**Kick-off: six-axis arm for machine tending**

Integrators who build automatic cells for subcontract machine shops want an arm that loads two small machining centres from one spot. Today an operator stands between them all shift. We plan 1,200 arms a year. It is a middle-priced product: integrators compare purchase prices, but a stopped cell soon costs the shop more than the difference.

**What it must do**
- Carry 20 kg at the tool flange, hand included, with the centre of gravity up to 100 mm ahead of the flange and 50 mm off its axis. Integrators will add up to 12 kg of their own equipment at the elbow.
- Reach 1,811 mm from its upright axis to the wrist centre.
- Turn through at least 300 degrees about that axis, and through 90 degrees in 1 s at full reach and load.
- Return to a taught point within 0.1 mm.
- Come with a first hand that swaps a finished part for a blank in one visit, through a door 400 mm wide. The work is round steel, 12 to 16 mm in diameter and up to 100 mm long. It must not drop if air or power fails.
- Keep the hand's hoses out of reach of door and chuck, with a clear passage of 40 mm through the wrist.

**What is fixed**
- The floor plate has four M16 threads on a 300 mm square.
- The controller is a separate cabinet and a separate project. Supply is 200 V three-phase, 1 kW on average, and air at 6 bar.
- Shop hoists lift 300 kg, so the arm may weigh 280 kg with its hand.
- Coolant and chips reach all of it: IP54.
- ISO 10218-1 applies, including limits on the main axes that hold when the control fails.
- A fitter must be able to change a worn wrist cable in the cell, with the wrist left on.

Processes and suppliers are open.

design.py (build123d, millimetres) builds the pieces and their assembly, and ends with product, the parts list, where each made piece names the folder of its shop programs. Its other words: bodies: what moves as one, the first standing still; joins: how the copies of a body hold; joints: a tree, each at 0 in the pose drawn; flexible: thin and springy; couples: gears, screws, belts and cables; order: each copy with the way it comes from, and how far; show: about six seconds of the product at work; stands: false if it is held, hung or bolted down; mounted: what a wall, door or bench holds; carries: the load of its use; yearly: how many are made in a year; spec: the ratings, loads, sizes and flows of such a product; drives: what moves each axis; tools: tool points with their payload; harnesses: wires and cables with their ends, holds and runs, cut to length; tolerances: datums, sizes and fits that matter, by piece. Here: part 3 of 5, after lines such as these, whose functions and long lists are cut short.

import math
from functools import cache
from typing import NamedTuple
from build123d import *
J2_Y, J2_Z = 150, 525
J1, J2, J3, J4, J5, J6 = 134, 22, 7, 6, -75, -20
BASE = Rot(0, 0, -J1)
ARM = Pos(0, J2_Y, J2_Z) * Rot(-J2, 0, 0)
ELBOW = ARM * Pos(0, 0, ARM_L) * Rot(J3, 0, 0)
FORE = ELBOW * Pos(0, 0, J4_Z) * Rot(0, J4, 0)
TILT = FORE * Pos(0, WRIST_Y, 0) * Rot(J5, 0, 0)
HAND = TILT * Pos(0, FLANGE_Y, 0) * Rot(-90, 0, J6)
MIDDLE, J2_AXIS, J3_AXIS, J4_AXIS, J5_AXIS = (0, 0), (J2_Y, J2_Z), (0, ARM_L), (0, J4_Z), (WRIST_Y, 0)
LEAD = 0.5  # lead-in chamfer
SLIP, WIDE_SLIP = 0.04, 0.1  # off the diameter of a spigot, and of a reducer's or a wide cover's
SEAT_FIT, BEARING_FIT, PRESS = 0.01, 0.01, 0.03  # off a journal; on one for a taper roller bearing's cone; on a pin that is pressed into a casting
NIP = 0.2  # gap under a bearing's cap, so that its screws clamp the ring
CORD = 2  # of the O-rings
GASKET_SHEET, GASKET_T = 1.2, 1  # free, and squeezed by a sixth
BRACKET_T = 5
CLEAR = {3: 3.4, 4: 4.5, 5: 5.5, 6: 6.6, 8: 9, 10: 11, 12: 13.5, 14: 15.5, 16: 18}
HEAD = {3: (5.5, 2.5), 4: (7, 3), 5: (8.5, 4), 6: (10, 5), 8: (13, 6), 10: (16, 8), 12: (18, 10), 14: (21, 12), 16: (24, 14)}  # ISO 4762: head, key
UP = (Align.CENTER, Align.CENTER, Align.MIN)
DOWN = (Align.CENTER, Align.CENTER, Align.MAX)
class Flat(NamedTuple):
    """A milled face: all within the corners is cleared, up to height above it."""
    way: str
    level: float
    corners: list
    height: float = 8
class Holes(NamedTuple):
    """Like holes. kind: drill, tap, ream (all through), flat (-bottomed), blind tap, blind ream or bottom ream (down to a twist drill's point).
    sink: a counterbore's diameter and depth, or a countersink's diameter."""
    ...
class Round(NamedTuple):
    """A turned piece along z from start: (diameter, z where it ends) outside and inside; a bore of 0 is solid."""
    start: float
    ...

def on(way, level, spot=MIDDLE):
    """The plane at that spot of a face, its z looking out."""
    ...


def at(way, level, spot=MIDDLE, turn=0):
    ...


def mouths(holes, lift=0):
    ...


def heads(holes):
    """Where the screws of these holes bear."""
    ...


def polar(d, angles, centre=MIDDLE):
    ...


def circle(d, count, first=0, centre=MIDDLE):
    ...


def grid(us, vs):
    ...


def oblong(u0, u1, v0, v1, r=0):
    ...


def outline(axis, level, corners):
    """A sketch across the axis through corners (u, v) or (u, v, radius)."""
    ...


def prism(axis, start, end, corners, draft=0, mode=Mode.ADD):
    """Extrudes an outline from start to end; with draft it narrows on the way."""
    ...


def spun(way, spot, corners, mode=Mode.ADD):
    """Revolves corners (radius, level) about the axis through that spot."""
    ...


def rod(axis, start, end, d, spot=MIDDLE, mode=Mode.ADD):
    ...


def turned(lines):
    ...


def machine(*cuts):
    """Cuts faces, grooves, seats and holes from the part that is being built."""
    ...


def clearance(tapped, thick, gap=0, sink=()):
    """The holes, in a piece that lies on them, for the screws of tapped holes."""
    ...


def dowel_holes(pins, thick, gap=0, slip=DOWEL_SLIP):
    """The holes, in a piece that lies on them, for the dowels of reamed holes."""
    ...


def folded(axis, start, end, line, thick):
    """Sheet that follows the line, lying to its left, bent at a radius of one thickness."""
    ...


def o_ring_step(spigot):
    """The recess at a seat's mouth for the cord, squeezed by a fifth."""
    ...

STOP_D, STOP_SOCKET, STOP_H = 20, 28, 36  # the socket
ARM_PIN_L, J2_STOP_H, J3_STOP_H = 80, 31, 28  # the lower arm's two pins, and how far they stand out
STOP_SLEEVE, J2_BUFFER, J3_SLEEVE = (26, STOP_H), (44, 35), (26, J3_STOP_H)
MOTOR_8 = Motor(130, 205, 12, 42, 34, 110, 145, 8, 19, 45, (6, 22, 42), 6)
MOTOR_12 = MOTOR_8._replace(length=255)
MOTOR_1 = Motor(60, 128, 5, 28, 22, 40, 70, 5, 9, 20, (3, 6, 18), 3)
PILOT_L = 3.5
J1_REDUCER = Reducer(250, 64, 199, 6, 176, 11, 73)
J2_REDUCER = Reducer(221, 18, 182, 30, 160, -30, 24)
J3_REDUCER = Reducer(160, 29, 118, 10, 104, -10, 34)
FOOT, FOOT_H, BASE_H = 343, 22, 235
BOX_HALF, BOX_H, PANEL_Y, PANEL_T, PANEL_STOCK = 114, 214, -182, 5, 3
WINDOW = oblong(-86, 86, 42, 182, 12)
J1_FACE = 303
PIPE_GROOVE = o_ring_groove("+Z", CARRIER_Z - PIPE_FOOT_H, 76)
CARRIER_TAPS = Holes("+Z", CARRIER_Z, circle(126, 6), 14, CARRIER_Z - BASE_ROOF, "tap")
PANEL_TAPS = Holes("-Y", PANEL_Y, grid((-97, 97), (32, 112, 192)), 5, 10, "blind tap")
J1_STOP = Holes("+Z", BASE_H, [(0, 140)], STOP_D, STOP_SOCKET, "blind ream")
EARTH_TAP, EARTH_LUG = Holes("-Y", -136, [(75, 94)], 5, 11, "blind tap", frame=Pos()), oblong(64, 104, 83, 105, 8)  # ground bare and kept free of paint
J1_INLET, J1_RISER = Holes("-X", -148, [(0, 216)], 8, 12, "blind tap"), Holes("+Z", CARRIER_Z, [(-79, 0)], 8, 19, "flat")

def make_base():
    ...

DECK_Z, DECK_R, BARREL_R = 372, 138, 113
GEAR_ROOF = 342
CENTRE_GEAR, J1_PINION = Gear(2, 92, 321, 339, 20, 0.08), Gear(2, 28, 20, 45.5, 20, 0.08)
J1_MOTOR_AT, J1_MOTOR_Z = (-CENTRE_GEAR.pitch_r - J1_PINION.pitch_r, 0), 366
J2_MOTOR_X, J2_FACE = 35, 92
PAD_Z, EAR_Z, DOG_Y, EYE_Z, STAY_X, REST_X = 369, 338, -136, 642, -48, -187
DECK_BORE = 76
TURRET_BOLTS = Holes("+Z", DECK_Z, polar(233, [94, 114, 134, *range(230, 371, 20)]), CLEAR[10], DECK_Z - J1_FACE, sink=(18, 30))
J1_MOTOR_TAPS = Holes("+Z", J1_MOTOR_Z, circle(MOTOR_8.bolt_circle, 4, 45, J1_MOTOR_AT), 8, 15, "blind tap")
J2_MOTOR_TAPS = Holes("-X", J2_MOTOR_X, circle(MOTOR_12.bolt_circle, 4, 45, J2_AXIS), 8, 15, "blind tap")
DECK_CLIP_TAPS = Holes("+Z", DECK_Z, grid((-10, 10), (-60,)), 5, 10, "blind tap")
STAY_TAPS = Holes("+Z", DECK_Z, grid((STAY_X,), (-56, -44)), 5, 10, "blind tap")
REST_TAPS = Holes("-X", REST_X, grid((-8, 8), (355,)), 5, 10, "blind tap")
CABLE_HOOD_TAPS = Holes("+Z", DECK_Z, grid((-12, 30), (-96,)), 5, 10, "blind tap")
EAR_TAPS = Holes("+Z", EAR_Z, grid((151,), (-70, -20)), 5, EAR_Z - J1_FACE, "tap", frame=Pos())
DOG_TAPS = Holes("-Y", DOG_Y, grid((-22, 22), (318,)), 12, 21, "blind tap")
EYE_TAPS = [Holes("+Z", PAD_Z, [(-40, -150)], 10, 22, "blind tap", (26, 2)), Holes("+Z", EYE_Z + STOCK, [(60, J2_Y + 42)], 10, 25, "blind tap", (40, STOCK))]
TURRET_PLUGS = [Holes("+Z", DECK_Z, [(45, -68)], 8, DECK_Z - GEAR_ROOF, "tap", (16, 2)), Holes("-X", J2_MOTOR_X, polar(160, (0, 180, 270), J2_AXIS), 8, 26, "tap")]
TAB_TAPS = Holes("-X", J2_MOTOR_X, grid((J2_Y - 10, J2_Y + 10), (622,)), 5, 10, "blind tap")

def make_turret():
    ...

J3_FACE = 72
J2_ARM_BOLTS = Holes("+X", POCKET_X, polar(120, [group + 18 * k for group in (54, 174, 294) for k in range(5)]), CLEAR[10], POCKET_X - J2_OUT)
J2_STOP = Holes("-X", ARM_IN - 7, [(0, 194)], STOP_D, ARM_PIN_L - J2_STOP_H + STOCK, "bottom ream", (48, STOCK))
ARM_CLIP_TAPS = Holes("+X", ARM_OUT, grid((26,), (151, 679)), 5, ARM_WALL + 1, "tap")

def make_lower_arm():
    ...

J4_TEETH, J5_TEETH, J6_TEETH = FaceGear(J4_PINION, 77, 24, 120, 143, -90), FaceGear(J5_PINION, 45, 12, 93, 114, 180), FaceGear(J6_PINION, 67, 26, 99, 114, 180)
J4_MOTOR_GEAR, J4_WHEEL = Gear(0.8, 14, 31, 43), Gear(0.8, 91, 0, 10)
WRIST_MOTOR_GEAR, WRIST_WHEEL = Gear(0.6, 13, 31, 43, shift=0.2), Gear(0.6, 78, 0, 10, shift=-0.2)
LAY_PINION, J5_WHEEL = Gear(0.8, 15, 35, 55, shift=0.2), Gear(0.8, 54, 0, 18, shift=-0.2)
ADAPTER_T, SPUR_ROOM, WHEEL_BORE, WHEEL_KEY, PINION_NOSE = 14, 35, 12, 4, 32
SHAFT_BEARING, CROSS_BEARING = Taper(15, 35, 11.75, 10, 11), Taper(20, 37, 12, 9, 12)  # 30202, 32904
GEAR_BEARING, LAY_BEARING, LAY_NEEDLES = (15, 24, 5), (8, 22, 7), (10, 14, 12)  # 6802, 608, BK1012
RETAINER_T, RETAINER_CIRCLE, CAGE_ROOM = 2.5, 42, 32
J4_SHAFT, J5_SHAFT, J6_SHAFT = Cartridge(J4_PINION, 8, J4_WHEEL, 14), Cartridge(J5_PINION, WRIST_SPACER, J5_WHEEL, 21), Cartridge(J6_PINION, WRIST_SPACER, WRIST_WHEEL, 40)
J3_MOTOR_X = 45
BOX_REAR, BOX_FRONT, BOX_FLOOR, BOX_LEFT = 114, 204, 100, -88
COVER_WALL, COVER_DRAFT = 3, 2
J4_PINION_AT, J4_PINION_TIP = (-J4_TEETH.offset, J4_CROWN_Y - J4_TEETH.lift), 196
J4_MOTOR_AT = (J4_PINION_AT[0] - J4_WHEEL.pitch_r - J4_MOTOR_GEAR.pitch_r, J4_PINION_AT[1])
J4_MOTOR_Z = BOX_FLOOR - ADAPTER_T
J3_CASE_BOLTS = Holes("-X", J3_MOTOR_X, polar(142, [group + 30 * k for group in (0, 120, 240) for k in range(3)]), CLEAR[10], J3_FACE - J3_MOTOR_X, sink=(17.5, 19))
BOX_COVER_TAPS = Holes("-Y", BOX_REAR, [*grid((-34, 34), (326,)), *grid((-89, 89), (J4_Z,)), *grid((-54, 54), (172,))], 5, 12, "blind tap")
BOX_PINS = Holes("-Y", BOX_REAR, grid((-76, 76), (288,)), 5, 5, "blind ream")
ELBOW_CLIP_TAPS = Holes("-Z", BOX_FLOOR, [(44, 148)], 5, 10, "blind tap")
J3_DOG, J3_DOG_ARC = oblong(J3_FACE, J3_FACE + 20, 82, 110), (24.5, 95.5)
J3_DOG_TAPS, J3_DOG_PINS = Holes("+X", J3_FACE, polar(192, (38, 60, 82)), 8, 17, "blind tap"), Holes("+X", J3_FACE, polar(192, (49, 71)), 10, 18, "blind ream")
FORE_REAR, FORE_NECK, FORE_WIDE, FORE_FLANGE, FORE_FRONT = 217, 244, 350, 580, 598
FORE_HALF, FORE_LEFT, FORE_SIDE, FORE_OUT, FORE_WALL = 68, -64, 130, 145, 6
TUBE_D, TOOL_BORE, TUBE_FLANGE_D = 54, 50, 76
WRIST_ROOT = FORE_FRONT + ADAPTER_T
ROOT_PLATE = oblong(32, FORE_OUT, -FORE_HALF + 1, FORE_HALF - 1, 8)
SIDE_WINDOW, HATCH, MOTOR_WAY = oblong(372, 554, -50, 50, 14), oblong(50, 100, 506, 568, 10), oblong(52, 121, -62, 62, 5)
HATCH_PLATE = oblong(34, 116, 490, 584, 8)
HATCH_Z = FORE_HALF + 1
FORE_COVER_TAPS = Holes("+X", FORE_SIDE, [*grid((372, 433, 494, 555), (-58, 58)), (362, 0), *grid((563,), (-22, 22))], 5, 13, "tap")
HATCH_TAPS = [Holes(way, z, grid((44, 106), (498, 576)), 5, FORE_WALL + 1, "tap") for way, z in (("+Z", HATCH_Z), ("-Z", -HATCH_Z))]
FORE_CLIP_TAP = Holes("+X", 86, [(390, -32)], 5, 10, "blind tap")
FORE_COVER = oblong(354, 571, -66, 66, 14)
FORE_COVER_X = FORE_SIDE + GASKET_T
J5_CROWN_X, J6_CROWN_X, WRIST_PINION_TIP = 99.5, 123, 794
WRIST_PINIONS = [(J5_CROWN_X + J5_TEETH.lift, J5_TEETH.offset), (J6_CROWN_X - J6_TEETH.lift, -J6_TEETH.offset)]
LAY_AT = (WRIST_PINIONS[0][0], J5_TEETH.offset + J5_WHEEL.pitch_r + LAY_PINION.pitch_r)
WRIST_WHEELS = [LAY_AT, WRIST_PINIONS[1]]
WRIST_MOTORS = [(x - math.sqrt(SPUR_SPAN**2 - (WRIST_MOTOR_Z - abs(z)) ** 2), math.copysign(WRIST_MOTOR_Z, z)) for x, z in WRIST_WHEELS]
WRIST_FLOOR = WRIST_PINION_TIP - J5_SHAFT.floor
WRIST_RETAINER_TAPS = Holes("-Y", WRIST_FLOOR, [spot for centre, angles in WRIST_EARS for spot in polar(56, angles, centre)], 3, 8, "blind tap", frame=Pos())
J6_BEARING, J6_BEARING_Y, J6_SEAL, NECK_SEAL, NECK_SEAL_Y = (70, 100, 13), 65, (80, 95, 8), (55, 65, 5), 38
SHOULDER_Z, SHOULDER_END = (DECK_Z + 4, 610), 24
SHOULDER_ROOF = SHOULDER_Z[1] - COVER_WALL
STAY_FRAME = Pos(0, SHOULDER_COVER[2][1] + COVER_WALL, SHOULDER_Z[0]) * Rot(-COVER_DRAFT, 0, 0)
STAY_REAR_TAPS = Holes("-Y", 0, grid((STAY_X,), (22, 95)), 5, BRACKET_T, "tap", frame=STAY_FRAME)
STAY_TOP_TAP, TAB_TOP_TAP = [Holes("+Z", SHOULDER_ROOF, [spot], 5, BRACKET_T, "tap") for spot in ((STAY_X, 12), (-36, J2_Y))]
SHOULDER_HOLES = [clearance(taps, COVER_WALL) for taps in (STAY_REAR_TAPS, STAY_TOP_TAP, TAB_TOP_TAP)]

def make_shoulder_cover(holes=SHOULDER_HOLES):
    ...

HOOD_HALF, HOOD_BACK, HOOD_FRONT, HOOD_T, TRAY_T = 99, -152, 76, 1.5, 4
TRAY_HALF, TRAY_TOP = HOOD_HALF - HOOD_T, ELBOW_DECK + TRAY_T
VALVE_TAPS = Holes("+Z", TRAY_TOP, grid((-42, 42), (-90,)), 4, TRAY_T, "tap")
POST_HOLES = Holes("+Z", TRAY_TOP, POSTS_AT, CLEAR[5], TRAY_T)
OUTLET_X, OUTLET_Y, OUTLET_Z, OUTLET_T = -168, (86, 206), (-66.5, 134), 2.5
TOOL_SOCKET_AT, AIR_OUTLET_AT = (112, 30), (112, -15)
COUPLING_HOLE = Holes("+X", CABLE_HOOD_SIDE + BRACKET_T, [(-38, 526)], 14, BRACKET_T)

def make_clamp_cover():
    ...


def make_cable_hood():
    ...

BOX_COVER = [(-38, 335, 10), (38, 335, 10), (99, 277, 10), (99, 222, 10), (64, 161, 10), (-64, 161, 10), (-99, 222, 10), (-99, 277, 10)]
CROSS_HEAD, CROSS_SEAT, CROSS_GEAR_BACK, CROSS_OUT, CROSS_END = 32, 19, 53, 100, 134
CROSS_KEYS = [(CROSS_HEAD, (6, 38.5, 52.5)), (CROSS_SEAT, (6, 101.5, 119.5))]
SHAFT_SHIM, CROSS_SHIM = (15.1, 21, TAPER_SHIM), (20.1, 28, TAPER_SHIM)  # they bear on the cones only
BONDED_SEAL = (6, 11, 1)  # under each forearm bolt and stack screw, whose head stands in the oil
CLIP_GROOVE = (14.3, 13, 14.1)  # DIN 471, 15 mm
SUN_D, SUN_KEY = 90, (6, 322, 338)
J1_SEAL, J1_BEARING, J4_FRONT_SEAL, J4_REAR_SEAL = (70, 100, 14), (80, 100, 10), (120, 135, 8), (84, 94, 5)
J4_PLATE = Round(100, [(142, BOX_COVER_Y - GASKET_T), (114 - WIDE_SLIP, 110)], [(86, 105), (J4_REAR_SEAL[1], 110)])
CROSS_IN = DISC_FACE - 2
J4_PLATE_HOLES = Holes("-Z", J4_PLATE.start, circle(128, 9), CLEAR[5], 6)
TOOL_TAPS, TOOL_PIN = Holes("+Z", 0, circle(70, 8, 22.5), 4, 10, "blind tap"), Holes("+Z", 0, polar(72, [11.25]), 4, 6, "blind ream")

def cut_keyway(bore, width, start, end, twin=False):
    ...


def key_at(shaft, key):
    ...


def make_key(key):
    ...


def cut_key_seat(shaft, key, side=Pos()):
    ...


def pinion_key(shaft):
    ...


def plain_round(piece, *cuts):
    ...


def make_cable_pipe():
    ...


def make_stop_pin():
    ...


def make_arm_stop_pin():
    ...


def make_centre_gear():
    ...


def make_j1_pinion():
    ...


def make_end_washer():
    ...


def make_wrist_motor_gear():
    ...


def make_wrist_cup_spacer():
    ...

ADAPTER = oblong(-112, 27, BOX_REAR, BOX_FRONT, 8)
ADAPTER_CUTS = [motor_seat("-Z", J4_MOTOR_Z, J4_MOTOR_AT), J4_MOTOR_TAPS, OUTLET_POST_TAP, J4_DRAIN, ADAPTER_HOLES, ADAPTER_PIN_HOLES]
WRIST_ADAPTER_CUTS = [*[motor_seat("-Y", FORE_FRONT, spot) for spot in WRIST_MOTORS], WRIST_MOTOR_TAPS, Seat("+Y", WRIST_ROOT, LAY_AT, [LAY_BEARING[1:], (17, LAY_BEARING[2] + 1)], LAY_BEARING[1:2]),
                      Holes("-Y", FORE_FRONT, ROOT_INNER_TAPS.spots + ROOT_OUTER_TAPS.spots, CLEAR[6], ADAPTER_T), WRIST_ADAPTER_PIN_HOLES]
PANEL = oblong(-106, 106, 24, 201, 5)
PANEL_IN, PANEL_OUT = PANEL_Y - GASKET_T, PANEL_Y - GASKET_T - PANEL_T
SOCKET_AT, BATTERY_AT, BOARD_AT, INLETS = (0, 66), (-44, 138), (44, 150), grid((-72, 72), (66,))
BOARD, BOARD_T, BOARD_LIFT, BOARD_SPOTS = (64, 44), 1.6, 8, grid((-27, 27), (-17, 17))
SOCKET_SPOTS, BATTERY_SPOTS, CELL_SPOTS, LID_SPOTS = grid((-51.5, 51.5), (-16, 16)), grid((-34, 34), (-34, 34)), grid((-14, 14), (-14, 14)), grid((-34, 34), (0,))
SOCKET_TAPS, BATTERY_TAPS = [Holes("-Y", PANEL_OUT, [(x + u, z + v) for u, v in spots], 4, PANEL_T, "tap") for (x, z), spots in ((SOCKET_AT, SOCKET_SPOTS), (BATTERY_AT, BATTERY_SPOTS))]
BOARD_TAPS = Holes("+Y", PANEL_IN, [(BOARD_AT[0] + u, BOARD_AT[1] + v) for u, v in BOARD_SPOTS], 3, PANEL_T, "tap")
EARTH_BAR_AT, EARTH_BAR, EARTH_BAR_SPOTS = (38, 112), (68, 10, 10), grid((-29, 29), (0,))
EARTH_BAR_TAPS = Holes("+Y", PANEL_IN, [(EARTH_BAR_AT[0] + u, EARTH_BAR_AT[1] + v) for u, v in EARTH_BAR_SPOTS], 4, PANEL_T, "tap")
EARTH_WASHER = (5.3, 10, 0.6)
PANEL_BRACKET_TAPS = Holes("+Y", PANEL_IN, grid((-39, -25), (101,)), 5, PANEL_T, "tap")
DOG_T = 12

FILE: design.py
DOG_HOLES = clearance(DOG_TAPS, DOG_T)
DOG_SIDE = [(46, 332, 3), (46, 304, 6), (9.5, 275, 6), (9.5, 244, 5)]
DOG = DOG_SIDE + [(-x, z, r) for x, z, r in DOG_SIDE[::-1]]
J3_DOG_T = J3_DOG[1][0] - J3_FACE
J3_DOG_PIN_HOLES = dowel_holes(J3_DOG_PINS, J3_DOG_T)
J3_DOG_HOLES = [clearance(J3_DOG_TAPS, J3_DOG_T), J3_DOG_PIN_HOLES]


def plate(axis, start, end, corners, *cuts, windows=()):
    with BuildPart() as part:
        prism(axis, start, end, corners)
        for window in windows:
            prism(axis, start, end, window, mode=Mode.SUBTRACT)
        machine(*cuts)
    return part.part


def gasket(axis, start, end, corners, *holes, windows=()):
    """At the sheet's free thickness, in the middle of the gap that squeezes it."""
    top = (start + end + GASKET_SHEET) / 2
    return plate(axis, top - GASKET_SHEET, top, corners, *[Holes("+" + axis, top, row.spots, row.d, GASKET_SHEET) for row in holes], windows=windows)


def around(spot, width, height, r):
    return oblong(spot[0] - width / 2, spot[0] + width / 2, spot[1] - height / 2, spot[1] + height / 2, r)


def make_elbow_adapter():
    return plate("Z", J4_MOTOR_Z, BOX_FLOOR, ADAPTER, *ADAPTER_CUTS)


def make_wrist_adapter():
    return plate("Y", FORE_FRONT, WRIST_ROOT, ROOT_PLATE, *WRIST_ADAPTER_CUTS)


def make_connector_panel():
    return plate("Y", PANEL_OUT, PANEL_IN, PANEL, clearance(PANEL_TAPS, PANEL_T, GASKET_T), SOCKET_TAPS, BATTERY_TAPS, BOARD_TAPS, EARTH_BAR_TAPS, PANEL_BRACKET_TAPS, Holes("-Y", PANEL_OUT, INLETS, 14, PANEL_T),
                 windows=[around(SOCKET_AT, 86, 35, 3), around(BATTERY_AT, 60, 60, 10)])  # size 16 B housing


def make_panel_gasket():
    return gasket("Y", PANEL_IN, PANEL_Y, PANEL, clearance(PANEL_TAPS, GASKET_T), windows=[WINDOW])


def make_gearbox_gasket():
    top = BOX_REAR - GASKET_T
    return gasket("Y", top, BOX_REAR, BOX_COVER, clearance(BOX_COVER_TAPS, GASKET_T), clearance(BOX_PINS, GASKET_T), Holes("-Y", top, [J4_AXIS], 148, GASKET_T))


def make_j4_plate_gasket():
    with BuildPart() as gasket:
        add(make_ring((114.5, J4_PLATE.outside[0][0], GASKET_SHEET)))
        machine(J4_PLATE_HOLES._replace(level=0))
    return gasket.part


def make_forearm_gasket():
    return gasket("X", FORE_SIDE, FORE_COVER_X, FORE_COVER, clearance(FORE_COVER_TAPS, GASKET_T), windows=[SIDE_WINDOW])


HATCH_T = 1.5
HATCH_PLACES = [Pos(), Pos(HATCH_PLATE[0][0] + HATCH_PLATE[1][0], 0, 0) * Rot(0, 180, 0)]

def make_motor_plate():
    return plate("Z", HATCH_Z + GASKET_T, HATCH_Z + GASKET_T + HATCH_T, HATCH_PLATE, clearance(HATCH_TAPS[0], HATCH_T, GASKET_T))


def make_motor_plate_gasket():
    return gasket("Z", HATCH_Z, HATCH_Z + GASKET_T, HATCH_PLATE, clearance(HATCH_TAPS[0], GASKET_T), windows=[HATCH])


def make_bearing_retainer():
    half = [(24.5, -4, 3), (24.5, 4, 3), (12, 19, 12), (-12, 19, 12)]
    return plate("Z", 0, RETAINER_T, half + [(-x, -y, r) for x, y, r in half],
                 Holes("+Z", RETAINER_T, [MIDDLE], CAGE_ROOM, RETAINER_T), Holes("+Z", RETAINER_T, circle(RETAINER_CIRCLE, 2), CLEAR[3], RETAINER_T))


def make_wrist_retainer():
    """It joins the cartridges of J5 and J6, whose wheels overlap, into one unit."""
    with BuildPart() as retainer:
        with BuildSketch(on("-Y", WRIST_FLOOR - NIP)):
            with Locations(*WRIST_PINIONS):
                Circle(22)
            for spot in WRIST_RETAINER_TAPS.spots:
                centre = min(WRIST_PINIONS, key=lambda pinion: math.dist(pinion, spot))
                SlotCenterPoint((Vector(centre) + Vector(spot)) / 2, spot, 7)
            with Locations(*WRIST_PINIONS):
                Circle(CAGE_ROOM / 2, mode=Mode.SUBTRACT)
        extrude(amount=RETAINER_T)
        machine(clearance(WRIST_RETAINER_TAPS, RETAINER_T, NIP))
    return retainer.part


def make_j3_dog(holes=J3_DOG_HOLES):
    with BuildPart() as dog:
        revolve(Rot(J3_DOG_ARC[0], 0, 0) * outline("Z", 0, J3_DOG), Axis.X, J3_DOG_ARC[1] - J3_DOG_ARC[0])
        machine(*holes)
    return dog.part


def make_j1_dog():
    return plate("Y", DOG_Y - DOG_T, DOG_Y, DOG, DOG_HOLES)


# ---- Brackets for the shoulder cover and the harness
BASE_BUNDLE, ARM_BUNDLE, WRIST_BUNDLE, HOSE_BUNDLE = 22, 35, 9, 9.5  # bores of the cable clips
CLIP_INSERT = (17.5, ARM_BUNDLE + 0.6, 14)  # fills each arm clip and squeezes the 18 mm bundle; the loops' wide sleeves end beside it
CLIP_TAB, CLIP_BAND = 2, 2.5
PANEL_CLIP_TAP = Holes("-Z", 86, [(-24, -84)], 5, TRAY_T, "tap")
DECK_GROMMET = (BASE_BUNDLE, DECK_BORE + 1.2, 6)
DECK_CLIP_TAP = Holes("+Y", -BASE_BUNDLE / 2 - CLIP_BAND, [(BASE_BUNDLE / 2 + 9, 400)], 5, BRACKET_T, "tap")
LOOP_KNEE, LOOP_SLOPE = 168, 25
LOOP_FRAME = Pos(LOOP_KNEE, 0, EAR_Z) * Rot(0, LOOP_SLOPE, 0)
LOOP_CLIP_TAP = Holes("+Z", BRACKET_T, [(26, -22)], 5, BRACKET_T, "tap", frame=LOOP_FRAME)


def make_panel_bracket():
    with BuildPart() as bracket:
        folded("X", -46, -17, [(PANEL_IN, 107), (PANEL_IN, PANEL_CLIP_TAP.level), (PANEL_CLIP_TAP.spots[0][1] + 8, PANEL_CLIP_TAP.level)], TRAY_T)
        machine(clearance(PANEL_BRACKET_TAPS, TRAY_T), PANEL_CLIP_TAP)
    return bracket.part


def make_deck_bracket():
    with BuildPart() as bracket:
        folded("X", -18, 32, [(-68, DECK_Z), (DECK_CLIP_TAP.level, DECK_Z), (DECK_CLIP_TAP.level, 409)], BRACKET_T)
        machine(clearance(DECK_CLIP_TAPS, BRACKET_T), DECK_CLIP_TAP)
    return bracket.part


def make_loop_bracket():
    with BuildPart() as bracket:
        folded("Y", -80, -10, [(143, EAR_Z), (LOOP_KNEE, EAR_Z), *polar(2 * 40, [-LOOP_SLOPE], (LOOP_KNEE, EAR_Z))], BRACKET_T)
        machine(clearance(EAR_TAPS, BRACKET_T), LOOP_CLIP_TAP)
    return bracket.part


def make_cover_stay():
    wall = lambda z: (STAY_FRAME.position.Y + (z - SHOULDER_Z[0]) * math.tan(math.radians(COVER_DRAFT)), z)
    with BuildPart() as stay:
        folded("X", STAY_X - 6.5, STAY_X + 6.5, [(22, SHOULDER_ROOF), (-50, SHOULDER_ROOF), wall(585), wall(DECK_Z), (-36, DECK_Z)], BRACKET_T)
        machine(clearance(STAY_TAPS, BRACKET_T), STAY_REAR_TAPS, STAY_TOP_TAP)
    return stay.part


def make_cover_rest():
    with BuildPart() as rest:  # under the roof's far side
        folded("Y", -15, 15, [(REST_X, 347), (REST_X, SHOULDER_ROOF), (REST_X - 25, SHOULDER_ROOF)], BRACKET_T)
        machine(clearance(REST_TAPS, BRACKET_T))
    return rest.part


def make_cover_tab():
    with BuildPart() as tab:
        folded("Y", J2_Y - 18, J2_Y + 18, [(-46, SHOULDER_ROOF - BRACKET_T), (J2_MOTOR_X, SHOULDER_ROOF - BRACKET_T), (J2_MOTOR_X, 630)], BRACKET_T)
        machine(clearance(TAB_TAPS, BRACKET_T), TAB_TOP_TAP)
    return tab.part


# ---- Hand: two air grippers back to back
HAND_STEM = Round(-3, [(TOOL_BORE - SLIP, 0), (J6_SEAL[0], 8), (60, 116)], [(40, 42), (0, 116)])  # its spigot centres it in the tool flange
HOSE_GROMMET = (HOSE_BUNDLE, HAND_STEM.inside[0][0] + 0.6, 7)
STEM_FLAT, GRIPPER_Z, GRIPPER_D, GRIPPER_L, JAW_X, JAW_STROKE = 22, 84, 72, 58, 24, 8
GRIPPER_SPOTS = grid((0,), (-22, 22))
STEM_HOLES = clearance(TOOL_TAPS, 8)
STEM_PIN_HOLE = dowel_holes(TOOL_PIN, STEM_HOLES.depth)._replace(way="-Z", level=0)
STEM_TAPS = [Holes(way, y, [(0, GRIPPER_Z + v) for _, v in GRIPPER_SPOTS], 5, 12, "blind tap") for way, y in (("+Y", STEM_FLAT), ("-Y", -STEM_FLAT))]
GUARD_T, GUARD_X, GUARD_Y, GUARD_Z = 1.5, 76, 56, 18  # the hose guard's sheet, its inner faces and its rim; the hoses reach 71 mm from the axis
GUARD_TAPS = Holes("+Z", HAND_STEM.outside[-1][1], grid((-18, 18), (0,)), 4, 10, "blind tap")
STEM_CUTS = [STEM_HOLES._replace(way="-Z", level=0), STEM_PIN_HOLE, GUARD_TAPS, Holes("+X", 30, [(0, 27)], 22, 60),
             *[cut for taps in STEM_TAPS for cut in (Flat(taps.way, taps.level, oblong(-35, 35, 46, 130, 10), 8), taps)]]
GRIPPERS = [HAND * at(taps.way, taps.level, (0, GRIPPER_Z)) for taps in STEM_TAPS]
JAWS = [place * Rot(0, 0, turn) * Pos(JAW_X, 0, GRIPPER_L + 2) for place in GRIPPERS for turn in (0, 180)]
FINGER = [(-10, 0), (10, 0), (10, 8), (-1, 8, 3), (-3, 52), (-14, 52), (-14, 50), (-10, 44, 3), (-14, 38), (-14, 36), (-10, 32, 3)]  # the vee locks round the work
FINGER_W = 18
FINGER_HOLES = Holes("-Z", 0, grid((5.5,), (-4.5, 4.5)), CLEAR[4], 8)


def make_hand_stem():
    return plain_round(HAND_STEM, *STEM_CUTS)


def make_finger():
    return plate("Y", -FINGER_W / 2, FINGER_W / 2, FINGER, FINGER_HOLES)


def make_hose_guard():
    """It covers the hoses beside the grippers, and is open toward the wrist."""
    face = GUARD_TAPS.level
    with BuildPart() as guard:
        folded("Y", 4 - GUARD_Y, GUARD_Y - 4, [(-GUARD_X, GUARD_Z), (-GUARD_X, face), (GUARD_X, face), (GUARD_X, GUARD_Z)], GUARD_T)
        for side in (1, -1):
            folded("Z", GUARD_Z, face - 6, [(side * x, side * y) for x, y in ((40, GUARD_Y), (GUARD_X, GUARD_Y), (GUARD_X, -GUARD_Y), (40, -GUARD_Y))], GUARD_T)
            prism("Z", face, face + GUARD_T, oblong(-22, 22, side * 20, side * (GUARD_Y + 10), 4), mode=Mode.SUBTRACT)  # room for the gripper
        machine(clearance(GUARD_TAPS, GUARD_T))
    return guard.part


def make_battery_board():
    return plate("Z", 0, BOARD_T, around(MIDDLE, *BOARD, 0), Holes("+Z", BOARD_T, BOARD_SPOTS, 3.2, BOARD_T))


# ---- Bought parts
def make_ring(size):
    with BuildPart() as ring:
        Cylinder(size[1] / 2, size[2], align=UP)
        Cylinder(size[0] / 2, size[2], align=UP, mode=Mode.SUBTRACT)
    return ring.part


def hexagon(flats):
    return circle(flats / math.cos(math.pi / 6), 6)


def octagon(square, corner):
    a, b = square / 2, square / 2 - corner
    return [(a, -b), (a, b), (b, a), (-b, a), (-a, b), (-a, -b), (-b, -a), (b, -a)]


@cache
def make_cap_screw(d, length):
    with BuildPart() as screw:
        Cylinder(d / 2, length, align=DOWN)
        Cylinder(HEAD[d][0] / 2, d, align=UP)
        prism("Z", 0.45 * d, d, hexagon(HEAD[d][1]), mode=Mode.SUBTRACT)
    return screw.part


@cache
def make_sunk_screw(d, length):
    with BuildPart() as screw:
        spun("+Z", MIDDLE, [(0, 0), (1.12 * d, 0), (d / 2, -0.62 * d), (d / 2, -length), (0, -length)])
        prism("Z", -0.45 * d, 0, hexagon(0.63 * d), mode=Mode.SUBTRACT)
    return screw.part


def make_dowel(d, length):
    return plain_round(Round(0, [(d, length)], lead=0.3))


def make_post(d, length, flats, stud):
    with BuildPart() as post:
        prism("Z", 0, length, hexagon(flats))
        Cylinder(d / 2, stud, align=DOWN)
        rod("Z", length - min(2 * d, length - 2), length, d, mode=Mode.SUBTRACT)
    return post.part


def make_o_ring(bore):
    """At its free size, in the middle of the recess that squeezes it."""
    with BuildPart() as ring:
        with Locations((0, 0, o_ring_step(bore)[1] / 2)):
            Torus((bore + CORD) / 2 + 0.1, CORD / 2)
    return ring.part


def make_seal(size):
    """The jacket has its oversize for the bore; the sprung lip is drawn as it sits on the shaft."""
    r, out, w = size[0] / 2, size[1] / 2 + 0.1, size[2]
    h = out - r
    with BuildPart() as seal:
        spun("+Z", MIDDLE, [(r + 0.2 * h, 0), (out, 0), (out, w), (out - 0.25 * h, w), (out - 0.25 * h, 0.3 * w), (r + 0.45 * h, 0.3 * w), (r + 0.4 * h, 0.9 * w), (r, 0.8 * w), (r, 0.6 * w), (r + 0.2 * h, 0.3 * w)])
    return seal.part


@cache
def make_race(size, outer):
    """One ring of a bearing, with its raceway."""
    r, out, w = size[0] / 2, size[1] / 2, size[2]
    back, edge = (out, r + 0.55 * (out - r)) if outer else (r, r + 0.36 * (out - r))
    with BuildPart() as ring:
        spun("+Z", MIDDLE, [(back, 0), (edge, 0), (edge, 0.3 * w), (edge + 0.35 * (back - edge), w / 2), (edge, 0.7 * w), (edge, w), (back, w)])
        if outer:
            track = r + 0.36 * (out - r) + 0.03
            spun("+Z", MIDDLE, [(track, 0.32 * w), (edge - 0.1, 0.32 * w), (edge + 0.45 * (back - edge), w / 2), (edge - 0.1, 0.68 * w), (track, 0.68 * w), (track - 0.126 * (out - r), w / 2)])  # the rolling elements
    return ring.part


# Taper roller bearing 30202, as sold
TAPER_BORE = 15  # bore
TAPER_OD = 35  # outside diameter
TAPER_T = 11.75  # width in all, back to back
TAPER_B = 11  # width of the inner ring
TAPER_CW = 10  # width of the outer ring
TAPER_RI = 0.6  # inner ring: corner radius at the back, smallest
TAPER_RO = 0.6  # outer ring: corner radius at the back, smallest
TAPER_ROLLER = 4.7  # roller diameter, middle
TAPER_N = 14  # rollers
TAPER_ANGLE = 13.134  # outer raceway from the axis
TAPER_LEAN = 11.067  # roller axis from the shaft's axis
TAPER_APEX = -57.987  # height where the cones meet
TAPER_S = 65.118  # from there to the roller's middle


def make_taper_outer_ring():
    slope = math.tan(math.radians(TAPER_ANGLE))
    with BuildPart() as ring:
        Cylinder(TAPER_OD / 2, TAPER_CW, align=(Align.CENTER, Align.CENTER, Align.MIN))
        fillet(ring.edges().filter_by(GeomType.CIRCLE).sort_by(Axis.Z)[0], TAPER_RO)
        Cone(0.04 - TAPER_APEX * slope, 0.04 + (TAPER_CW - TAPER_APEX) * slope, TAPER_CW, align=(Align.CENTER, Align.CENTER, Align.MIN), mode=Mode.SUBTRACT)
    return ring.part


def make_taper_inner_ring():
    half = math.radians(TAPER_ANGLE - TAPER_LEAN)  # the roller's own taper
    slope = math.tan(math.radians(TAPER_LEAN) - half)
    long = 0.68 * TAPER_B
    low, high = TAPER_T - 0.87 * TAPER_B, TAPER_T - 0.19 * TAPER_B  # the raceway lies between two ribs
    r_low, r_high = (low - TAPER_APEX) * slope + 0.05, (high - TAPER_APEX) * slope + 0.05
    cage = (TAPER_BORE + TAPER_OD) / 4 + 0.2 * TAPER_ROLLER
    flare = 0.41 * TAPER_B * math.tan(math.radians(TAPER_LEAN))
    with BuildPart() as ring:
        with Locations((0, 0, (low + high) / 2)):
            Cone(cage - flare, cage + flare, 0.82 * TAPER_B)
            Cone(cage - flare - 0.12 * TAPER_ROLLER, cage + flare - 0.12 * TAPER_ROLLER, 0.82 * TAPER_B, mode=Mode.SUBTRACT)
        with Locations(*[Rot(0, 0, 360 * k / TAPER_N) * Pos(0, 0, TAPER_APEX) * Rot(0, TAPER_LEAN, 0) * Pos(0, 0, TAPER_S) for k in range(TAPER_N)]):
            Cone((TAPER_S - long / 2) * math.tan(half), (TAPER_S + long / 2) * math.tan(half), long)
        with BuildSketch(Plane.XZ):
            Polygon((TAPER_BORE / 2, TAPER_T - TAPER_B), (r_low + 0.12 * TAPER_ROLLER, TAPER_T - TAPER_B), (r_low + 0.12 * TAPER_ROLLER, low), (r_low, low), (r_high, high),
                    (r_high + 0.35 * TAPER_ROLLER, high), (r_high + 0.35 * TAPER_ROLLER, TAPER_T), (TAPER_BORE / 2, TAPER_T), align=None)
        revolve(axis=Axis.Z)
        fillet(ring.edges().filter_by(GeomType.CIRCLE).group_by(Axis.Z)[-1].sort_by(SortBy.RADIUS)[0], TAPER_RI)
    return ring.part


@cache
def make_cross_race(outer):
    size = CROSS_BEARING
    r, out, front = size.bore / 2, size.d / 2, size.width - size.cup
    track = lambda z, play=0: (out - 1.5 - (z - front) * math.tan(math.radians(13)) - play, z)
    rib, back = r + 0.45 * (out - r), size.width - 1.2
    with BuildPart() as ring:
        if outer:
            spun("+Z", MIDDLE, [track(front), (out, front), (out, size.width), track(size.width)])
        else:
            spun("+Z", MIDDLE, [(r, 0), (rib, 0), (rib, front), track(front, 0.03), track(back, 0.03), (r + 2.5, back), (r + 2.5, size.cone), (r, size.cone)])
    return ring.part


def make_needle_cup():
    bore, d, width = LAY_NEEDLES
    return plain_round(Round(0, [(d, width)], [(bore + 0.03, width - 1.3), (0, width)], 0.3))


def make_circlip():
    with BuildPart() as clip:
        add(make_ring((CLIP_GROOVE[0], 18.6, 1)))
        prism("Z", 0, 1, oblong(-10, 0, -1, 1), mode=Mode.SUBTRACT)
    return clip.part


def motor_levels(motor):
    """Where stator and brake end."""
    return motor.encoder + motor.brake - motor.length, motor.encoder - motor.length


def motor_sockets(motor):
    """Mouths of the power and the encoder socket."""
    if motor is MOTOR_1:
        return [(0, y, -motor.length) for y in (-11, 11)]
    return [(motor.square / 2 + (16 if motor is MOTOR_12 else 12), y, motor_levels(motor)[0]) for y in (-13, 13)]


def make_stator(motor):
    rear, room = motor_levels(motor)[0], 0.52 * motor.square
    with BuildPart() as stator:
        prism("Z", -motor.flange, 0, octagon(motor.square, 0.04 * motor.square))
        prism("Z", rear, -motor.flange, octagon(motor.square, 0.3 * motor.square))
        rod("Z", 0, PILOT_L, motor.pilot - SLIP / 2)
        rod("Z", rear, PILOT_L, motor.shaft + 5.1, mode=Mode.SUBTRACT)
        rod("Z", rear + 8, -motor.flange - 6, room, mode=Mode.SUBTRACT)
        machine(Holes("+Z", 0, circle(motor.bolt_circle, 4, 45), CLEAR[motor.bolt], motor.flange))
    return stator.part


def make_rotor(motor):
    rear, brake = motor_levels(motor)
    with BuildPart() as rotor:
        turned(Round(brake - 8, [(motor.shaft + 5, rear + 8.05), (0.52 * motor.square - 1, -motor.flange - 6.05), (motor.shaft + 5, motor.key[1] - 2), (motor.shaft - SEAT_FIT, motor.shaft_l)], lead=0.3).lines)
        cut_key_seat(motor.shaft, motor.key)
        rod("Z", motor.shaft_l - 14, motor.shaft_l, motor.end_bolt, mode=Mode.SUBTRACT)
    return rotor.part


def make_brake(motor):
    front, rear = motor_levels(motor)
    with BuildPart() as brake:
        prism("Z", rear, front, octagon(motor.square, 0.3 * motor.square))
        rod("Z", rear, front, motor.shaft + 6, mode=Mode.SUBTRACT)
        if motor is not MOTOR_1:
            for x, y, z in motor_sockets(motor):
                prism("Z", z - 26, z, oblong(motor.square / 2 - 4, x + 11, y - 11, y + 11, 4))
    return brake.part


def make_encoder(motor):
    front = motor_levels(motor)[1]
    with BuildPart() as cap:
        prism("Z", front, front - 0.4 * motor.encoder, octagon(0.9 * motor.square, 0.26 * motor.square))
        prism("Z", front, -motor.length, octagon(0.74 * motor.square, 0.2 * motor.square), 3)
        rod("Z", front - 10, front, 0.5 * motor.square, mode=Mode.SUBTRACT)
        for spot in circle(0.82 * motor.square, 4) if motor is not MOTOR_1 else ():
            add(at("-Z", front - 0.4 * motor.encoder, spot) * make_cap_screw(3, 8))
    return cap.part


def make_j1_case():
    r = J1_REDUCER
    return plain_round(Round(-r.flange, [(r.d - 8, -34), (r.d, 0), (r.spigot - WIDE_SLIP, r.spigot_l)], [(r.carrier + 0.1, -52), (r.carrier + 24.1, -23), (r.carrier + 0.1, r.spigot_l)]),
                       Holes("+Z", 0, TURRET_BOLTS.spots, 10, 20), Holes("-Z", -r.flange, circle(r.d, 9, 20), 26, r.flange - 22))


def make_j1_carrier():
    r = J1_REDUCER
    return plain_round(Round(-r.face, [(r.carrier - WIDE_SLIP, -67.95), (r.carrier + 10, -64.5), (r.carrier, -51.95), (r.carrier + 24, -23.05), (r.carrier, -r.back)], [(72, -50), (98.1, -r.back)]),
                       Holes("+Z", -r.back, CARRIER_TAPS.spots, CLEAR[14], r.face), Holes("+Z", -r.back, J1_RISER.spots, J1_RISER.d, r.face))


def make_j1_sun():
    with BuildPart() as sun:
        turned(Round(J1_FACE - 49.95, [(98, CENTRE_GEAR.start), (SUN_D + 0.06, CENTRE_GEAR.end), (85, GEAR_ROOF), (J1_BEARING[0] + 0.03, GEAR_ROOF + 9.5)], [(73, GEAR_ROOF + 9.5)]).lines)
        cut_key_seat(SUN_D, SUN_KEY)
    return sun.part


def reducer_case(r, *holes):
    return plain_round(Round(-r.spigot_l, [(r.spigot - WIDE_SLIP, 0), (r.d, r.flange)], [(r.carrier + 0.1, r.back + 8), (r.carrier + 8.1, r.flange - 6), (r.carrier + 0.1, r.flange)]), *holes)


def reducer_carrier(r, motor_face, holes):
    return plain_round(Round(r.back, [(r.carrier, r.back + 8.05), (r.carrier + 8, r.flange - 6.05), (r.carrier - WIDE_SLIP, r.face)], [(34.1, motor_face + 55), (0, r.face)]), holes)


J2_CASE_HOLES = Holes("+Z", J2_REDUCER.flange, circle(203, 16, 11.25), CLEAR[8], J2_REDUCER.flange, sink=(14, 9))


def make_j2_case():
    return reducer_case(J2_REDUCER, J2_CASE_HOLES)


def make_j2_carrier():
    return reducer_carrier(J2_REDUCER, J2_MOTOR_X - J2_FACE, Holes("+Z", J2_REDUCER.face, J2_ARM_BOLTS.spots, 10, 20))


def make_j3_case():
    return reducer_case(J3_REDUCER, Holes("-Z", 0, J3_CASE_BOLTS.spots, 10, 20), Holes("+Z", J3_REDUCER.flange, circle(J3_REDUCER.d + 6, 12, 15), 18, 20))


def make_j3_carrier():
    return reducer_carrier(J3_REDUCER, J3_MOTOR_X - J3_FACE, Holes("+Z", J3_REDUCER.face, circle(72, 6), 12, 20))


DRAW_BOLT_Z = 48.5


def make_input_gear():
    """A draw bolt pulls it onto the shoulder of the motor's shaft."""
    with BuildPart() as gear:
        turned(Round(20, [(34, 54.95)], [(MOTOR_8.shaft, 45.5), (CLEAR[6], DRAW_BOLT_Z), (11, 54.95)]).lines)
        cut_keyway(MOTOR_8.shaft, MOTOR_8.key[0], 20, 45.5)
    return gear.part


def make_buffer(size):
    return plain_round(Round(0, [size], [(STOP_D - 0.4, size[1])], 1))


def make_j2_buffer():
    return plain_round(Round(0, [J2_BUFFER], [(STOP_D - 0.4, J2_STOP_H), (STOP_D + 6, J2_BUFFER[1])], 1))


def make_tube_bush():
    """Its round lip keeps the hoses' sleeve off the tube's edge."""
    with BuildPart() as bush:
        r, wall, shank, lip = TOOL_BORE / 2 + 0.02, 1.5, 12, 8
        spun("+Z", MIDDLE, [(r - wall, -shank), (r - LEAD, -shank), (r, 2 - shank), (r, 0), (r + 5, 0), (r + 5, lip, 1), (r - wall, lip, 5)])
    return bush.part


def make_earth_bar():
    return plate("Z", 0, EARTH_BAR[2], around(MIDDLE, *EARTH_BAR[:2], 0), Holes("+Z", EARTH_BAR[2], EARTH_BAR_SPOTS, CLEAR[4], EARTH_BAR[2]))


def make_eye_bolt():
    with BuildPart() as eye:  # DIN 580
        Cylinder(5, 17, align=DOWN)
        Cone(12.5, 9, 8, align=UP)
        with Locations(Pos(0, 0, 23) * Rot(90, 0, 0)):
            Torus(17.5, 4.5)
    return eye.part


def make_sight_glass():
    with BuildPart() as glass:
        Cylinder(8, 8, align=DOWN)
        prism("Z", 0, 6, hexagon(21))
        rod("Z", 4, 6, 14, mode=Mode.SUBTRACT)
    return glass.part


def clip_eye(bore):
    return Pos(bore / 2 + 9, 0, bore / 2 + CLIP_BAND)


def make_cable_clip(bore):
    eye = clip_eye(bore).position
    with BuildPart() as clip:
        rod("Y", -6, 6, bore + 2 * CLIP_BAND - 0.2, (eye.X, eye.Z))
        prism("Z", 0, CLIP_TAB, [(-6, -6, 4), (eye.X, -6), (eye.X, 6), (-6, 6, 4)])
        rod("Y", -6, 6, bore, (eye.X, eye.Z), Mode.SUBTRACT)
        rod("Z", 0, CLIP_TAB, CLEAR[5], mode=Mode.SUBTRACT)
    return clip.part


def make_main_socket():
    with BuildPart() as socket:
        prism("Z", 0, 4, around(MIDDLE, 113, 43, 4))
        prism("Z", 4, 28, around(MIDDLE, 93, 43, 5))
        for x in (-32, 32):
            rod("Y", -26, 26, 6, (x, 18))
        prism("Z", -14, 0, around(MIDDLE, 84, 34, 3))
        prism("Z", 20, 28, around(MIDDLE, 84, 34, 3), mode=Mode.SUBTRACT)
        machine(Holes("+Z", 4, SOCKET_SPOTS, CLEAR[4], 4))
    return socket.part


def make_battery_box():
    with BuildPart() as box:
        prism("Z", 0, 8, around(MIDDLE, 78, 78, 5))
        prism("Z", -46, 0, around(MIDDLE, 59, 59, 10))
        machine(Holes("+Z", 8, CELL_SPOTS, 26.4, 50), Holes("+Z", 8, BATTERY_SPOTS, CLEAR[4], 8, sink=(7.5, 4.5)), Holes("+Z", 8, LID_SPOTS, 4, 7))
    return box.part


def make_bulkhead(d, length, inside):
    """A fitting that stands through a panel: collar on z = 0."""
    with BuildPart() as fitting:
        prism("Z", 0, 5, hexagon(d + 4))
        rod("Z", -inside, length, d)
    return fitting.part


def make_panel_nut(d):
    return plate("Z", 0, 4, hexagon(d + 4), Holes("+Z", 4, [MIDDLE], d, 4))


def make_air_elbow():
    with BuildPart() as elbow:
        add(make_bulkhead(14, 24, 16))
        rod("X", 0, 18, 13, (0, 16))
    return elbow.part


def make_tool_plug():
    with BuildPart() as plug:
        rod("Z", 5, 42, 27)
        rod("X", 0, 28, 16, (0, 32))
        rod("Z", 5, 16, 20, mode=Mode.SUBTRACT)
    return plug.part


def jaw_guide(play):
    """The T-slot of a gripper, and the jaw that runs in it."""
    half = [(9 + play, 0), (9 + play, -9 + play), (12 + play, -9 + play), (12 + play, -15 - play)]
    return half + [(-y, z) for y, z in half[::-1]]


def make_gripper():
    with BuildPart() as body:
        turned(Round(0, [(GRIPPER_D - 8, 10), (GRIPPER_D, GRIPPER_L)], lead=2).lines)
        prism("X", -40, 40, [(y, z + GRIPPER_L + 2) for y, z in jaw_guide(0.04)], mode=Mode.SUBTRACT)
        machine(Holes("+Z", GRIPPER_L, GRIPPER_SPOTS, CLEAR[5], GRIPPER_L, sink=(9.5, 18)))
    return body.part


def make_jaw():
    return plate("X", -10, 10, jaw_guide(0), Holes("+Z", 0, FINGER_HOLES.spots, 4, 10))


VALVE_Y = (-130, -50)


def make_valve_block():
    with BuildPart() as block:
        prism("Z", TRAY_TOP, TRAY_TOP + 6, oblong(-48, 48, *VALVE_Y, 3))
        prism("Z", TRAY_TOP, TRAY_TOP + 48, oblong(-34, 34, *VALVE_Y))
        for x in (-30, 4):
            prism("Z", TRAY_TOP + 48, TRAY_TOP + 84, oblong(x, x + 26, VALVE_Y[0] - 8, VALVE_Y[1], 3))
        machine(clearance(VALVE_TAPS, 6))
    return block.part


# ---- Where the drives stand, each turned so that its teeth are in mesh
def meshed(wheel, gear, wheel_turn, bearing):
    """The turn of a gear that lies at that bearing from the wheel."""
    return bearing + 180 + (180 + (bearing - wheel_turn) * wheel.teeth) / gear.teeth


J4_TURN, WRIST_TURNS = 90 + J4 * J4_TEETH.ratio, (180 - J5 * J5_TEETH.ratio, J5 * J6_TEETH.ratio)
LAY_TURN = meshed(J5_WHEEL, LAY_PINION, WRIST_TURNS[0], -90)
M1 = at("-Z", J1_MOTOR_Z, J1_MOTOR_AT)
M2 = at("+X", J2_MOTOR_X, J2_AXIS, -90)
M3 = ELBOW * at("+X", J3_MOTOR_X, MIDDLE, -90)
M4 = ELBOW * at("+Z", J4_MOTOR_Z, J4_MOTOR_AT, 180)
M5, M6 = [FORE * at("+Y", FORE_FRONT, spot) for spot in WRIST_MOTORS]
R1 = M1 * Rot(0, 0, 180 / J1_PINION.teeth)
R4 = ELBOW * at("+Z", J4_MOTOR_Z, J4_MOTOR_AT, meshed(J4_WHEEL, J4_MOTOR_GEAR, J4_TURN, 180))
R5, R6 = [FORE * at("+Y", FORE_FRONT, motor, meshed(WRIST_WHEEL, WRIST_MOTOR_GEAR, turn, math.degrees(math.atan2(shaft[1] - motor[1], motor[0] - shaft[0]))))
          for motor, shaft, turn in zip(WRIST_MOTORS, WRIST_WHEELS, (LAY_TURN, WRIST_TURNS[1]))]
LAY = FORE * at("+Y", WRIST_ROOT, LAY_AT, LAY_TURN)
P4 = ELBOW * at("+Z", J4_PINION_TIP, J4_PINION_AT, J4_TURN)
P5, P6 = [FORE * at("+Y", WRIST_PINION_TIP, spot, turn) for spot, turn in zip(WRIST_PINIONS, WRIST_TURNS)]
SHAFTS = [(P4, J4_SHAFT), (P5, J5_SHAFT), (P6, J6_SHAFT)]
ON_J2, ON_J3, ON_J4, ON_J5 = at("+X", J2_FACE, J2_AXIS), ELBOW * at("+X", J3_FACE), ELBOW * at("+Y", 0, J4_AXIS), FORE * at("+X", 0, J5_AXIS)
WITH_J4, WITH_J5, ON_J6 = FORE * at("+Y", 0), TILT * at("+X", 0), TILT * at("+Y", 0)
WASHERS = [R1 * Pos(0, 0, J1_PINION.end), TILT * at("+X", CROSS_END), ARM * heads(J2_STOP)[0] * Pos(0, 0, J2_STOP_H)]

# ---- Where the harness is held and ends
ELBOW_POST, TRAY_POST, HOSE_POST = 30, 100, 120
BASE_CLIPS = [BASE * mouths(PANEL_CLIP_TAP)[0], mouths(DECK_CLIP_TAP)[0] * Rot(0, 0, 180)]
ARM_CLIPS = [mouths(LOOP_CLIP_TAP)[0] * Rot(0, 0, -90), *[ARM * place * Rot(0, 0, 180) for place in mouths(ARM_CLIP_TAPS)], ELBOW * mouths(ELBOW_CLIP_TAPS, ELBOW_POST)[0] * Rot(0, 0, 65)]
WRIST_CLIPS = [ELBOW * mouths(POST_HOLES, TRAY_POST)[0] * Rot(0, 0, 180), FORE * mouths(FORE_CLIP_TAP)[0] * Rot(0, 0, 90)]
HOSE_CLIP = ELBOW * mouths(POST_HOLES, HOSE_POST)[1] * Rot(0, 0, 180)
MAIN_SOCKET, BATTERY = BASE * at("-Y", PANEL_OUT, SOCKET_AT), BASE * at("-Y", PANEL_OUT, BATTERY_AT)
EARTH_TERMINALS = BASE * at("+Y", PANEL_IN, EARTH_BAR_AT)
AIR_INLETS = [BASE * at("-Y", PANEL_OUT, spot) for spot in INLETS]
TOOL_SOCKET, AIR_OUTLET = ELBOW * at("-X", OUTLET_X, TOOL_SOCKET_AT, -25), ELBOW * at("-X", OUTLET_X, AIR_OUTLET_AT, -125)
AIR_COUPLING = mouths(COUPLING_HOLE)[0] * Rot(0, 0, -100)
CROSS_JOURNALS = [TILT * at("+X", CROSS_IN), TILT * at("-X", CROSS_OUT)]


def behind(place, depth):
    return place * Pos(0, 0, -depth) * Rot(180, 0, 0)


def journals(place, shaft):
    """The backs of a pinion shaft's rear and front cup."""
    front = PINION_NOSE + SHAFT_BEARING.width
    return [behind(place, front + shaft.spacer), place * Pos(0, 0, -front)]


def wheel_at(place, shaft):
    return place * Pos(0, 0, -shaft.reach - shaft.hub)


if __name__ == "__main__":
    arm_stop_pin = make_arm_stop_pin()
    clip_insert = make_ring(CLIP_INSERT)
    main_cable_clip = make_cable_clip(BASE_BUNDLE)
    cell = make_dowel(26, 49.9)
    board_post = make_post(3, BOARD_LIFT, 5.5, 5)
    air_inlet = make_bulkhead(14, 16, 18)
    bulkhead_nut = make_panel_nut(14)
    motor_o_ring = make_o_ring(MOTOR_8.pilot)
    arm_motor_stator = make_stator(MOTOR_8)
    arm_motor_brake = make_brake(MOTOR_8)
    arm_motor_encoder = make_encoder(MOTOR_8)
    seal_bolt = make_cap_screw(8, 10)
    eye_bolt = make_eye_bolt()
    arm_cable_clip = make_cable_clip(ARM_BUNDLE)
    clamp_cover = make_clamp_cover()
    air_elbow = make_air_elbow()
    arm_motor_rotor = make_rotor(MOTOR_8)
    motor_key = make_key(MOTOR_8.key)
    end_washer = make_end_washer()
    dowel_pin = make_dowel(5, 10)
    sight_glass = make_sight_glass()

    dog_dowel = make_dowel(J3_DOG_PINS.d, 2 * J3_DOG_PINS.depth)
    small_motor_o_ring = make_o_ring(MOTOR_1.pilot)
    hood_screw = make_cap_screw(4, 6)
    wrist_cable_clip = make_cable_clip(WRIST_BUNDLE)
    wrist_motor_rotor = make_rotor(MOTOR_1)
    wrist_motor_gear = make_wrist_motor_gear()
    gear_key = make_key(MOTOR_1.key)
    circlip = make_circlip()
    wrist_cup_spacer = make_wrist_cup_spacer()
    shaft_cup, shaft_cone = make_taper_outer_ring(), make_taper_inner_ring()
    shaft_shim = make_ring(SHAFT_SHIM)
    wheel_key = make_key(pinion_key(J5_SHAFT))
    wheel_washer = make_ring((4.3, 16, 1.5))
    bonded_seal = make_ring(BONDED_SEAL)
    motor_plate_gasket = make_motor_plate_gasket()
    motor_plate = make_motor_plate()
    wrist_dowel = make_dowel(5, 26)
    wrist_motor_stator = make_stator(MOTOR_1)
    wrist_motor_brake = make_brake(MOTOR_1)
    wrist_motor_encoder = make_encoder(MOTOR_1)
    cross_key, crown_key = [make_key(size) for _, size in CROSS_KEYS]
    cross_shim = make_ring(CROSS_SHIM)
    gripper_body = make_gripper()
    gripper_jaw = make_jaw()
    finger = make_finger()
    assembly = Compound(children=[
        BASE * make_base(),  # Base-1
        Pos() * make_cable_pipe(),  # Cable pipe-1
        at("-Z", PIPE_GROOVE.level) * make_o_ring(PIPE_GROOVE.inner),  # Pipe O-ring-1
        at("-Z", BASE_H) * make_o_ring(J1_REDUCER.carrier),  # Carrier O-ring-1
        BASE * Pos(0, 0, J1_FACE) * make_j1_carrier(),  # J1 reducer carrier-1
        *[BASE * place * make_cap_screw(14, 85) for place in mouths(CARRIER_TAPS, J1_REDUCER.face - J1_REDUCER.back)],  # J1 carrier bolt
        *[BASE * place * make_buffer(STOP_SLEEVE) for place in mouths(J1_STOP)],  # Stop buffer
        *[BASE * place * make_stop_pin() for place in mouths(J1_STOP, -J1_STOP.depth)],  # Stop pin
        *[BASE * place * seal_bolt for place in heads(J1_INLET)],  # Seal bolt
        BASE * make_panel_bracket(),  # Panel bracket-1
        *[BASE * place * make_cap_screw(5, 8) for place in mouths(PANEL_BRACKET_TAPS, TRAY_T)],  # Panel bracket screw
        *[place * main_cable_clip for place in BASE_CLIPS[:1]],  # Main cable clip
        *[clip * Pos(0, 0, CLIP_TAB) * make_cap_screw(5, 8) for clip in BASE_CLIPS[:1]],  # Clip screw
        BASE * make_panel_gasket(),  # Panel gasket-1
        BASE * make_connector_panel(),  # Connector panel-1
        *[BASE * place * make_cap_screw(5, 14) for place in mouths(PANEL_TAPS, GASKET_T + PANEL_T)],  # Panel screw
        MAIN_SOCKET * make_main_socket(),  # Main socket-1
        *[BASE * place * make_cap_screw(4, 8) for place in mouths(SOCKET_TAPS, 4) + mouths(BATTERY_TAPS, 3.5)],  # Socket screw
        BATTERY * make_battery_box(),  # Battery box-1
        *[BATTERY * Pos(*spot, -42) * cell for spot in CELL_SPOTS],  # Cell
        BATTERY * plate("Z", 8, 12, around(MIDDLE, 78, 78, 5), Holes("+Z", 12, LID_SPOTS, CLEAR[4], 4)),  # Battery lid-1
        *[BATTERY * Pos(*spot, 12) * make_cap_screw(4, 10) for spot in LID_SPOTS],  # Lid screw
        *[BASE * place * board_post for place in mouths(BOARD_TAPS)],  # Board post
        BASE * at("+Y", PANEL_IN + BOARD_LIFT, BOARD_AT) * make_battery_board(),  # Battery board-1
        *[BASE * place * make_cap_screw(3, 6) for place in mouths(BOARD_TAPS, BOARD_LIFT + BOARD_T)],  # Board screw
        EARTH_TERMINALS * make_earth_bar(),  # Earth bar-1
        *[BASE * place * make_cap_screw(4, 14) for place in mouths(EARTH_BAR_TAPS, EARTH_BAR[2])],  # Earth bar screw
        BASE * mouths(EARTH_TAP)[0] * make_ring(EARTH_WASHER),  # Earth washer-1
        BASE * mouths(EARTH_TAP, EARTH_WASHER[2])[0] * make_cap_screw(5, 10),  # Earth screw-1
        *[place * air_inlet for place in AIR_INLETS],  # Air inlet
        *[behind(place, PANEL_T) * bulkhead_nut for place in AIR_INLETS],  # Bulkhead nut
        Pos() * make_j1_sun(),  # J1 reducer sun-1
        key_at(SUN_D, SUN_KEY) * make_key(SUN_KEY),  # Centre gear key-1
        Pos() * make_centre_gear(),  # Centre gear-1
        Pos(0, 0, GEAR_ROOF) * make_race(J1_BEARING, False),  # Centre bearing inner ring-1
        Pos(0, 0, J1_FACE) * make_j1_case(),  # J1 reducer case-1
        Pos(0, 0, J1_FACE) * make_o_ring(J1_REDUCER.spigot),  # Case O-ring-1
        Pos() * make_turret(),  # Turret-1
        at("-Z", GEAR_ROOF + J1_BEARING[2] + J1_SEAL[2]) * make_seal(J1_SEAL),  # J1 oil seal-1
        Pos(0, 0, GEAR_ROOF) * make_race(J1_BEARING, True),  # Centre bearing outer ring-1
        *[place * make_cap_screw(10, 55) for place in heads(TURRET_BOLTS)],  # Turret bolt
        *[place * motor_o_ring for place in (M1, M2)],  # Motor O-ring
        M1 * arm_motor_stator,  # Arm motor stator-1
        M1 * arm_motor_brake,  # Arm motor brake-1
        M1 * arm_motor_encoder,  # Arm motor encoder-1
        *[place * make_cap_screw(8, 25) for place in mouths(J1_MOTOR_TAPS, MOTOR_8.flange) + mouths(J2_MOTOR_TAPS, MOTOR_12.flange)],  # Motor bolt
        M2 * make_stator(MOTOR_12),  # J2 motor stator-1
        M2 * make_brake(MOTOR_12),  # J2 motor brake-1
        M2 * make_encoder(MOTOR_12),  # J2 motor encoder-1
        at("-X", J2_FACE, J2_AXIS) * make_o_ring(J2_REDUCER.spigot),  # J2 O-ring-1
        ON_J2 * make_j2_case(),  # J2 reducer case-1
        *[ON_J2 * place * make_cap_screw(8, 25) for place in heads(J2_CASE_HOLES)],  # J2 case bolt
        *[place * seal_bolt for place in heads(TURRET_PLUGS[0]) + heads(TURRET_PLUGS[1])],  # Seal bolt
        *[heads(taps)[0] * Rot(0, 0, 45) * eye_bolt for taps in EYE_TAPS],  # Eye bolt
        Pos() * make_j1_dog(),  # J1 dog-1
        *[place * make_cap_screw(12, 30) for place in mouths(DOG_TAPS, DOG_T)],  # Dog screw
        at("-Z", DECK_Z) * make_ring(DECK_GROMMET),  # Deck grommet-1
        Pos() * make_deck_bracket(),  # Deck bracket-1
        Pos() * make_loop_bracket(),  # Loop bracket-1
        Pos() * make_cover_stay(),  # Cover stay-1
        Pos() * make_cover_tab(),  # Cover tab-1
        Pos() * make_cover_rest(),  # Cover rest-1
        *[place * make_cap_screw(5, 12) for taps in (DECK_CLIP_TAPS, EAR_TAPS, STAY_TAPS, TAB_TAPS, REST_TAPS) for place in mouths(taps, BRACKET_T)],  # Bracket screw
        *[place * main_cable_clip for place in BASE_CLIPS[1:]],  # Main cable clip
        *[place * arm_cable_clip for place in ARM_CLIPS[:1]],  # Arm cable clip
        *[clip * Pos(0, 0, CLIP_TAB) * make_cap_screw(5, 8) for clip in (BASE_CLIPS[1], ARM_CLIPS[0])],  # Clip screw
        Pos() * make_shoulder_cover(),  # Shoulder cover-1
        Pos() * make_cable_hood(),  # Cable hood-1
        *[place * make_cap_screw(5, 10) for place in [place for holes in SHOULDER_HOLES for place in heads(holes)] + mouths(CABLE_HOOD_TAPS, BRACKET_T)],  # Cover screw
        AIR_COUPLING * air_elbow,  # Air elbow-1
        behind(AIR_COUPLING, BRACKET_T) * bulkhead_nut,  # Bulkhead nut-3
        R1 * arm_motor_rotor,  # Arm motor rotor-1
        R1 * key_at(MOTOR_8.shaft, MOTOR_8.key) * motor_key,  # Motor key-1
        R1 * make_j1_pinion(),  # J1 pinion-1
        WASHERS[0] * end_washer,  # End washer-1
        WASHERS[0] * Pos(0, 0, 4) * make_sunk_screw(6, 16),  # End screw-1
        M2 * make_rotor(MOTOR_12),  # J2 motor rotor-1
        M2 * key_at(MOTOR_12.shaft, MOTOR_12.key) * motor_key,  # Motor key-2
        M2 * make_input_gear(),  # J2 input gear-1
        M2 * Pos(0, 0, DRAW_BOLT_Z) * make_cap_screw(6, 16),  # Draw bolt-1
        ARM * at("+X", J2_FACE) * make_j2_carrier(),  # J2 reducer carrier-1
        ARM * make_lower_arm(),  # Lower arm-1
        *[ARM * place * make_cap_screw(10, 40) for place in heads(J2_ARM_BOLTS)],  # J2 arm bolt
